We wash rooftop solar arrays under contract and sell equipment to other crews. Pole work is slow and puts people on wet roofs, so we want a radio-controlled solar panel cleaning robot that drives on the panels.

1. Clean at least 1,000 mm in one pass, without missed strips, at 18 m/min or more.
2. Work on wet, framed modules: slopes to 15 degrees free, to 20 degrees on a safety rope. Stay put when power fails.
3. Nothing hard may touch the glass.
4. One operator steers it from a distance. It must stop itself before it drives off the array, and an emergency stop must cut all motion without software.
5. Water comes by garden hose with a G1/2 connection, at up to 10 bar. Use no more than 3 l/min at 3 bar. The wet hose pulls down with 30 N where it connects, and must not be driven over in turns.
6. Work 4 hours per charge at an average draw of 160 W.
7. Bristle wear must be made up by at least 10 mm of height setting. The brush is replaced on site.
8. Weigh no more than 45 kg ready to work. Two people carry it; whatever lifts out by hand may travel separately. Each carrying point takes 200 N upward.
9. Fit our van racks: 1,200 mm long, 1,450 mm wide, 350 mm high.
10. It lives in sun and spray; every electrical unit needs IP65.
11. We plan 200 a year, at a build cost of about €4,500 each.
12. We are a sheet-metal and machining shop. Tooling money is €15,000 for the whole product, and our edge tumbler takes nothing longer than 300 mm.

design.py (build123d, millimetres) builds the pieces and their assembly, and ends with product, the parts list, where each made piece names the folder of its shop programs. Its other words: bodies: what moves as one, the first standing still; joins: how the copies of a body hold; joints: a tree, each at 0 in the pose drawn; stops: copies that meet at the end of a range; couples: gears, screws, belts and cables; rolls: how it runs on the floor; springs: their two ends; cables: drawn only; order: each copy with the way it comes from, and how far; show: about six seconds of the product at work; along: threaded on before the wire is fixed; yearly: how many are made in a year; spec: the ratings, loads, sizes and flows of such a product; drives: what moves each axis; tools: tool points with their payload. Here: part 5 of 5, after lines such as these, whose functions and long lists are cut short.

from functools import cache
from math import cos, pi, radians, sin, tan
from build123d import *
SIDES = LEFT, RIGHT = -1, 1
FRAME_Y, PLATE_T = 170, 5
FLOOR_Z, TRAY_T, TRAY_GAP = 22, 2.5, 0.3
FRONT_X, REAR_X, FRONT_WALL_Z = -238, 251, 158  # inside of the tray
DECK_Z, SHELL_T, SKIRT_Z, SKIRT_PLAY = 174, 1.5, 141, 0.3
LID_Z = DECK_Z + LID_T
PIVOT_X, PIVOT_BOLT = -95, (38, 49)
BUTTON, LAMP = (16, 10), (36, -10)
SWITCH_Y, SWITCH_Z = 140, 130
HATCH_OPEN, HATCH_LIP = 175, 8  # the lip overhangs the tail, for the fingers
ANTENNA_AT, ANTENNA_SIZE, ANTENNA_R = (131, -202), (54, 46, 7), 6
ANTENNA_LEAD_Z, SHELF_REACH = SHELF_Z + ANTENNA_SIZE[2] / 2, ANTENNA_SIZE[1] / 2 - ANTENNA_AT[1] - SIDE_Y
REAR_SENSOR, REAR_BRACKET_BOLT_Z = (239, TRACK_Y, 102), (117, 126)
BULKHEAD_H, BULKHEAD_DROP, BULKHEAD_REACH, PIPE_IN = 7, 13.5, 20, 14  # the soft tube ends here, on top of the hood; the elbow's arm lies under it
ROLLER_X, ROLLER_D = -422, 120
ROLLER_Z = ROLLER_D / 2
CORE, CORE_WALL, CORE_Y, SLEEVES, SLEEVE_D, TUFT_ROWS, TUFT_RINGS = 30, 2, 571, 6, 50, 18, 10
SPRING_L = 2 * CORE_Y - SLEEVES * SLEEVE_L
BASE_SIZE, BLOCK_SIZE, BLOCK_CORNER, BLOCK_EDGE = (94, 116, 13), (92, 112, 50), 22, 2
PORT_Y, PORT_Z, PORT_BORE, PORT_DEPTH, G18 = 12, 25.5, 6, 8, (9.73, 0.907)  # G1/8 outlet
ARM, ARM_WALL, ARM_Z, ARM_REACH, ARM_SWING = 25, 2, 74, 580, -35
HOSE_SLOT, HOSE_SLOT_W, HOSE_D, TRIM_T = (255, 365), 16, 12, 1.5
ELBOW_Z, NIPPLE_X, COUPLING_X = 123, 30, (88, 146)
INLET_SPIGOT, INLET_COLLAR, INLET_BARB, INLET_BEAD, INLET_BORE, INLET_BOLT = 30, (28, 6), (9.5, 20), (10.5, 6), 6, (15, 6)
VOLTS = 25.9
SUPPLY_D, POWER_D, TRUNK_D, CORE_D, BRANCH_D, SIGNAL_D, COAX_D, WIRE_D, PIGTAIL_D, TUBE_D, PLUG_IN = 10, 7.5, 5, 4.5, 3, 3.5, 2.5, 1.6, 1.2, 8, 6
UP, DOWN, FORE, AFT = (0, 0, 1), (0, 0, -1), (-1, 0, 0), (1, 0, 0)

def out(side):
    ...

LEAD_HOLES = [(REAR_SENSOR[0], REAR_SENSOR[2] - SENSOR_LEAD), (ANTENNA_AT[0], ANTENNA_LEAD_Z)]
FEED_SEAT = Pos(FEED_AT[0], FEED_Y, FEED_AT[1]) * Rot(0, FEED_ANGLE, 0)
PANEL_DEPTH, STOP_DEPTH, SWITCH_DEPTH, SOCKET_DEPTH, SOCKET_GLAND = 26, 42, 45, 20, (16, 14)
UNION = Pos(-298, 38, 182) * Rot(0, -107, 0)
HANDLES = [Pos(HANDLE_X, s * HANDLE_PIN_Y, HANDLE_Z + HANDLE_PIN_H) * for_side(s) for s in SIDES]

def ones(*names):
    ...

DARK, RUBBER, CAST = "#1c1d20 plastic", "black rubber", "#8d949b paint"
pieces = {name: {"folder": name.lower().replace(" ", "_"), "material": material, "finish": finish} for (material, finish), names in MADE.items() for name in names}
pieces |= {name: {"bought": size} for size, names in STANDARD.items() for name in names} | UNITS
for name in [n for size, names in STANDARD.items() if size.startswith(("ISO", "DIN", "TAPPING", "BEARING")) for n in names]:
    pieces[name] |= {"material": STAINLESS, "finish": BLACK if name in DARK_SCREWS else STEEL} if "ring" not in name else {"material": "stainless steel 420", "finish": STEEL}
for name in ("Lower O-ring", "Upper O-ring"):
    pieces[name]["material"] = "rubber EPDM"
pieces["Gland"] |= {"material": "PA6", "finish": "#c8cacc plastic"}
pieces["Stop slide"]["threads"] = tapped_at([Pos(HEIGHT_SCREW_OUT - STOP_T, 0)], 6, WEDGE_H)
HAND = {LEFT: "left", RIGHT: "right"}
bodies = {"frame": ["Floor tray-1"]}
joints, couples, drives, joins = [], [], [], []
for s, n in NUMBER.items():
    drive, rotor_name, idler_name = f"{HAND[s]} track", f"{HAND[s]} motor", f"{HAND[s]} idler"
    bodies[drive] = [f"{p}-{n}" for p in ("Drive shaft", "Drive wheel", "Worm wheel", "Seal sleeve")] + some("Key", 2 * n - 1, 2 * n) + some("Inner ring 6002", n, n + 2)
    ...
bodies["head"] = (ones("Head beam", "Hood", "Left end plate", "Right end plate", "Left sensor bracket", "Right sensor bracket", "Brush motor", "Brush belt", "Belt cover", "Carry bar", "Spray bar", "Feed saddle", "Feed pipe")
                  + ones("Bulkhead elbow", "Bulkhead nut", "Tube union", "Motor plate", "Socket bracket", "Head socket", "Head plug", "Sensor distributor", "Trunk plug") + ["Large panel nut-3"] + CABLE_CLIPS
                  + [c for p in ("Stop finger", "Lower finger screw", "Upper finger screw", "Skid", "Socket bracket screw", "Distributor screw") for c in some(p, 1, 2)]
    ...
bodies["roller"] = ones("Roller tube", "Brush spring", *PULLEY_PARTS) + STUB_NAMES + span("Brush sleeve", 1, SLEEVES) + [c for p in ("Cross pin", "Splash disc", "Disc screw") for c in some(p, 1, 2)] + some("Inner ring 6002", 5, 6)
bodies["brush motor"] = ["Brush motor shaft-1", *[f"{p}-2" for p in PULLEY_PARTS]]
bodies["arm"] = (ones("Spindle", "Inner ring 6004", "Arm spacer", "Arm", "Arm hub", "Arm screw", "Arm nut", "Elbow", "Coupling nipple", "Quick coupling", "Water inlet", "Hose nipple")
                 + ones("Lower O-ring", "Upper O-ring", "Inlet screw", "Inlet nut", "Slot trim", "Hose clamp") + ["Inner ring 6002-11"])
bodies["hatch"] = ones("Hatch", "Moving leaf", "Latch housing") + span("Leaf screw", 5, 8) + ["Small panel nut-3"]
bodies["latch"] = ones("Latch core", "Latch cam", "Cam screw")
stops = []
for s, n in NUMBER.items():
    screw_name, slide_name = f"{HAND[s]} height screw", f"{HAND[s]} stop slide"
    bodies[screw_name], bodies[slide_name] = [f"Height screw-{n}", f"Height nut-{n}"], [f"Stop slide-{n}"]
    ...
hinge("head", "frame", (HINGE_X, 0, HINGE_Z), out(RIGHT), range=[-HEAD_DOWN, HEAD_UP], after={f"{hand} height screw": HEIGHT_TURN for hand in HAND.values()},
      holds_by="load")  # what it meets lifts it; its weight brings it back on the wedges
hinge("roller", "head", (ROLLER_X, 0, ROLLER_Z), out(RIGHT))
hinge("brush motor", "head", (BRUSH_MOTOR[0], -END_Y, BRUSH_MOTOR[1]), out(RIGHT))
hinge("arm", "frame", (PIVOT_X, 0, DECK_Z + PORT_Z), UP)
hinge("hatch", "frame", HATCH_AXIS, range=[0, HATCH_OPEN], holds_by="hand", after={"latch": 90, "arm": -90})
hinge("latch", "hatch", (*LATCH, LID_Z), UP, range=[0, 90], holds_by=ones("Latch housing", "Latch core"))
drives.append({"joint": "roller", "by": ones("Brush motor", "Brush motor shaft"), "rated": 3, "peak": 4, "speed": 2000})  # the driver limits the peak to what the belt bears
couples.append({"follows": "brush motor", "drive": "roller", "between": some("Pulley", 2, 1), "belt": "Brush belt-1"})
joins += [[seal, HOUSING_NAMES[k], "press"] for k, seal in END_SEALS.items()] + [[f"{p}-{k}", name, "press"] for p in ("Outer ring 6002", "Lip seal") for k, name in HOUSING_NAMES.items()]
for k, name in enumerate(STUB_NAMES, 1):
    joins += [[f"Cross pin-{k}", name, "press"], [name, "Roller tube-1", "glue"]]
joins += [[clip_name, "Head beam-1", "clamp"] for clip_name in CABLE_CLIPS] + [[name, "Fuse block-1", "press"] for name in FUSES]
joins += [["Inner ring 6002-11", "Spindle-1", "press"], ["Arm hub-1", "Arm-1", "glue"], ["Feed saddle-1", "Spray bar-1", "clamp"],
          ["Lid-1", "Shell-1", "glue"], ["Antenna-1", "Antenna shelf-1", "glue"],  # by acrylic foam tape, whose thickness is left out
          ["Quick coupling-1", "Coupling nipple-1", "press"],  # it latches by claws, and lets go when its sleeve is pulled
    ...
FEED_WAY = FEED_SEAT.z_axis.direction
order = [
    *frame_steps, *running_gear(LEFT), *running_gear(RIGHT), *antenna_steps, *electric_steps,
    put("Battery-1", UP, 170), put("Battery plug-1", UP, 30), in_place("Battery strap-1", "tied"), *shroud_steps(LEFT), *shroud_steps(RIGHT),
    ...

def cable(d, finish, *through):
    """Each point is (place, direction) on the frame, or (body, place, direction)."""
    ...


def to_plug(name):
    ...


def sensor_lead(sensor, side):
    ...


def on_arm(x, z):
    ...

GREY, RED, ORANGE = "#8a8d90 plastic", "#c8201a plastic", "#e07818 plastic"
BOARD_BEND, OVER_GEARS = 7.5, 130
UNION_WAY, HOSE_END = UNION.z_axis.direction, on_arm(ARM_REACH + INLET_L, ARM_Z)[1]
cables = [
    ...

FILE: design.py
    *[cable(SIGNAL_D, GREY, (sensor_lead(REAR_SENSOR, s), out(-s)), ((REAR_SENSOR[0], s * (FRAME_Y - 2), LEAD_HOLES[0][1]), out(-s)), ((218, s * 153, 80), UP),
            ((214, s * 164, 110), UP), ((194, s * 164, OVER_GEARS), FORE), ((115, s * 155, OVER_GEARS), FORE), ((92, s * 100, 118), (0, -s, -0.5)), *to_plug(f"{HAND[s]} rear sensor")) for s in SIDES],
    # the antenna's lead goes from its inner edge straight through the side plate, and never lies over the track
    cable(COAX_D, RUBBER, *[((ANTENNA_AT[0], y, ANTENNA_LEAD_Z), out(RIGHT)) for y in (ANTENNA_AT[1] + ANTENNA_SIZE[1] / 2, 4 - FRAME_Y)], ((103, -70, 128), (0, 1, -0.6)), *to_plug("antenna")),
    # emergency stop, start button and lamp; the loops let the deck be lifted and set aside
    cable(SIGNAL_D, GREY, ((REAR_X + TRAY_T - STOP_DEPTH, SWITCH_Y, SWITCH_Z), FORE), ((125, SWITCH_Y, SWITCH_Z + 3), FORE), ((102, 85, 122), (0, -1, -0.5)), *to_plug("stop")),
    *[cable(SIGNAL_D, GREY, ((x, y, LID_Z - PANEL_DEPTH), DOWN), ((x, y + 14 * s, 140), out(s)), ((x, s * 75, 140), out(s)), ((x + 20, s * 95, 140), AFT),
            ((85, s * 95, 150), AFT), ((108, s * 60, 150), out(-s)), ((102, s * 20, 125), DOWN), *to_plug(name)) for (x, y), name, s in ((BUTTON, "start", RIGHT), (LAMP, "lamp", LEFT))],
    # water
    cable(HOSE_D, "#a9d82a plastic", on_arm(COUPLING_X[1] - 16, ELBOW_Z), on_arm(COUPLING_X[1] + 4, ELBOW_Z), on_arm(HOSE_SLOT[1] + 15, ARM_Z), on_arm(ARM_REACH - INLET_SPIGOT, ARM_Z)),
    cable(TUBE_D, RUBBER, ((PIVOT_X - BLOCK_SIZE[0] / 2 - 5, PORT_Y, DECK_Z + PORT_Z), FORE), ((PIVOT_X - BLOCK_SIZE[0] / 2 - 20, PORT_Y, DECK_Z + PORT_Z), FORE),
          *[("head", UNION.position + UNION_WAY * 19 * s, UNION_WAY) for s in SIDES],  # two lengths that part at the union, which rides on the short one
          *[("head", (FEED_SEAT * Pos(0, 0, z)).position, -FEED_WAY) for z in (BULKHEAD_H + 2, BULKHEAD_H - PIPE_IN + 1)]),
]

product = {
    "name": "Tracked solar panel cleaning robot",
    "yearly": 200,
    "pieces": pieces,
    "bodies": bodies,
    "joins": joins,
    "joints": joints,
    "stops": [*stops, {"joint": "hatch", "at": 0, "between": ones("Hatch", "Shell")}, {"joint": "hatch", "at": HATCH_OPEN, "between": ones("Latch housing", "Lamp")}],
    "couples": couples,
    "springs": [{"copy": "Brush spring-1", "from": ["roller", (ROLLER_X, CORE_Y, ROLLER_Z)], "to": ["roller", (ROLLER_X, CORE_Y - SPRING_L, ROLLER_Z)]}],
    "drives": drives,
    "tools": [{"on": "Hose nipple-1", "at": HOSE_END, "payload_kg": 3}],  # the wet hose
    "rolls": {"along": FORE, "wheels": [["left track", "Drive wheel-1"], ["right track", "Drive wheel-2"]]},  # the tracks run round them and touch the glass
    "cables": cables,
    "order": order,
    "show": [{"move": {"head": 15}, "seconds": 0.8}, {"move": {"head": 0, "roller": 720}, "seconds": 0.8},
             {"move": {"roll": 750, "roller": 4680, "arm": 35}, "seconds": 2.2, "steady": True}, {"move": {"roll": 0, "roller": 8640, "arm": 150}, "seconds": 2.2, "steady": True}],
    "spec": {"grams": 36000,
             "volts": VOLTS, "watts": 160, "run_hours": 4, "mates": [["Water inlet-1", "G1/2"]],
             "ip": 65,  # of each electric unit and the control box; the body itself is vented and drains
             "loads": [{"on": "Handle-1", "newtons": 200, "way": UP, "at": HANDLES[0].position}, {"on": "Hose nipple-1", "newtons": 30, "way": DOWN, "at": HOSE_END}],
             "flows": [{"of": "water", "bar": 10, "in": on_arm(COUPLING_X[1] - 20, ELBOW_Z)[1], "out": (PIVOT_X - BLOCK_SIZE[0] / 2 - 10, PORT_Y, DECK_Z + PORT_Z), "bore": 4}]},
}
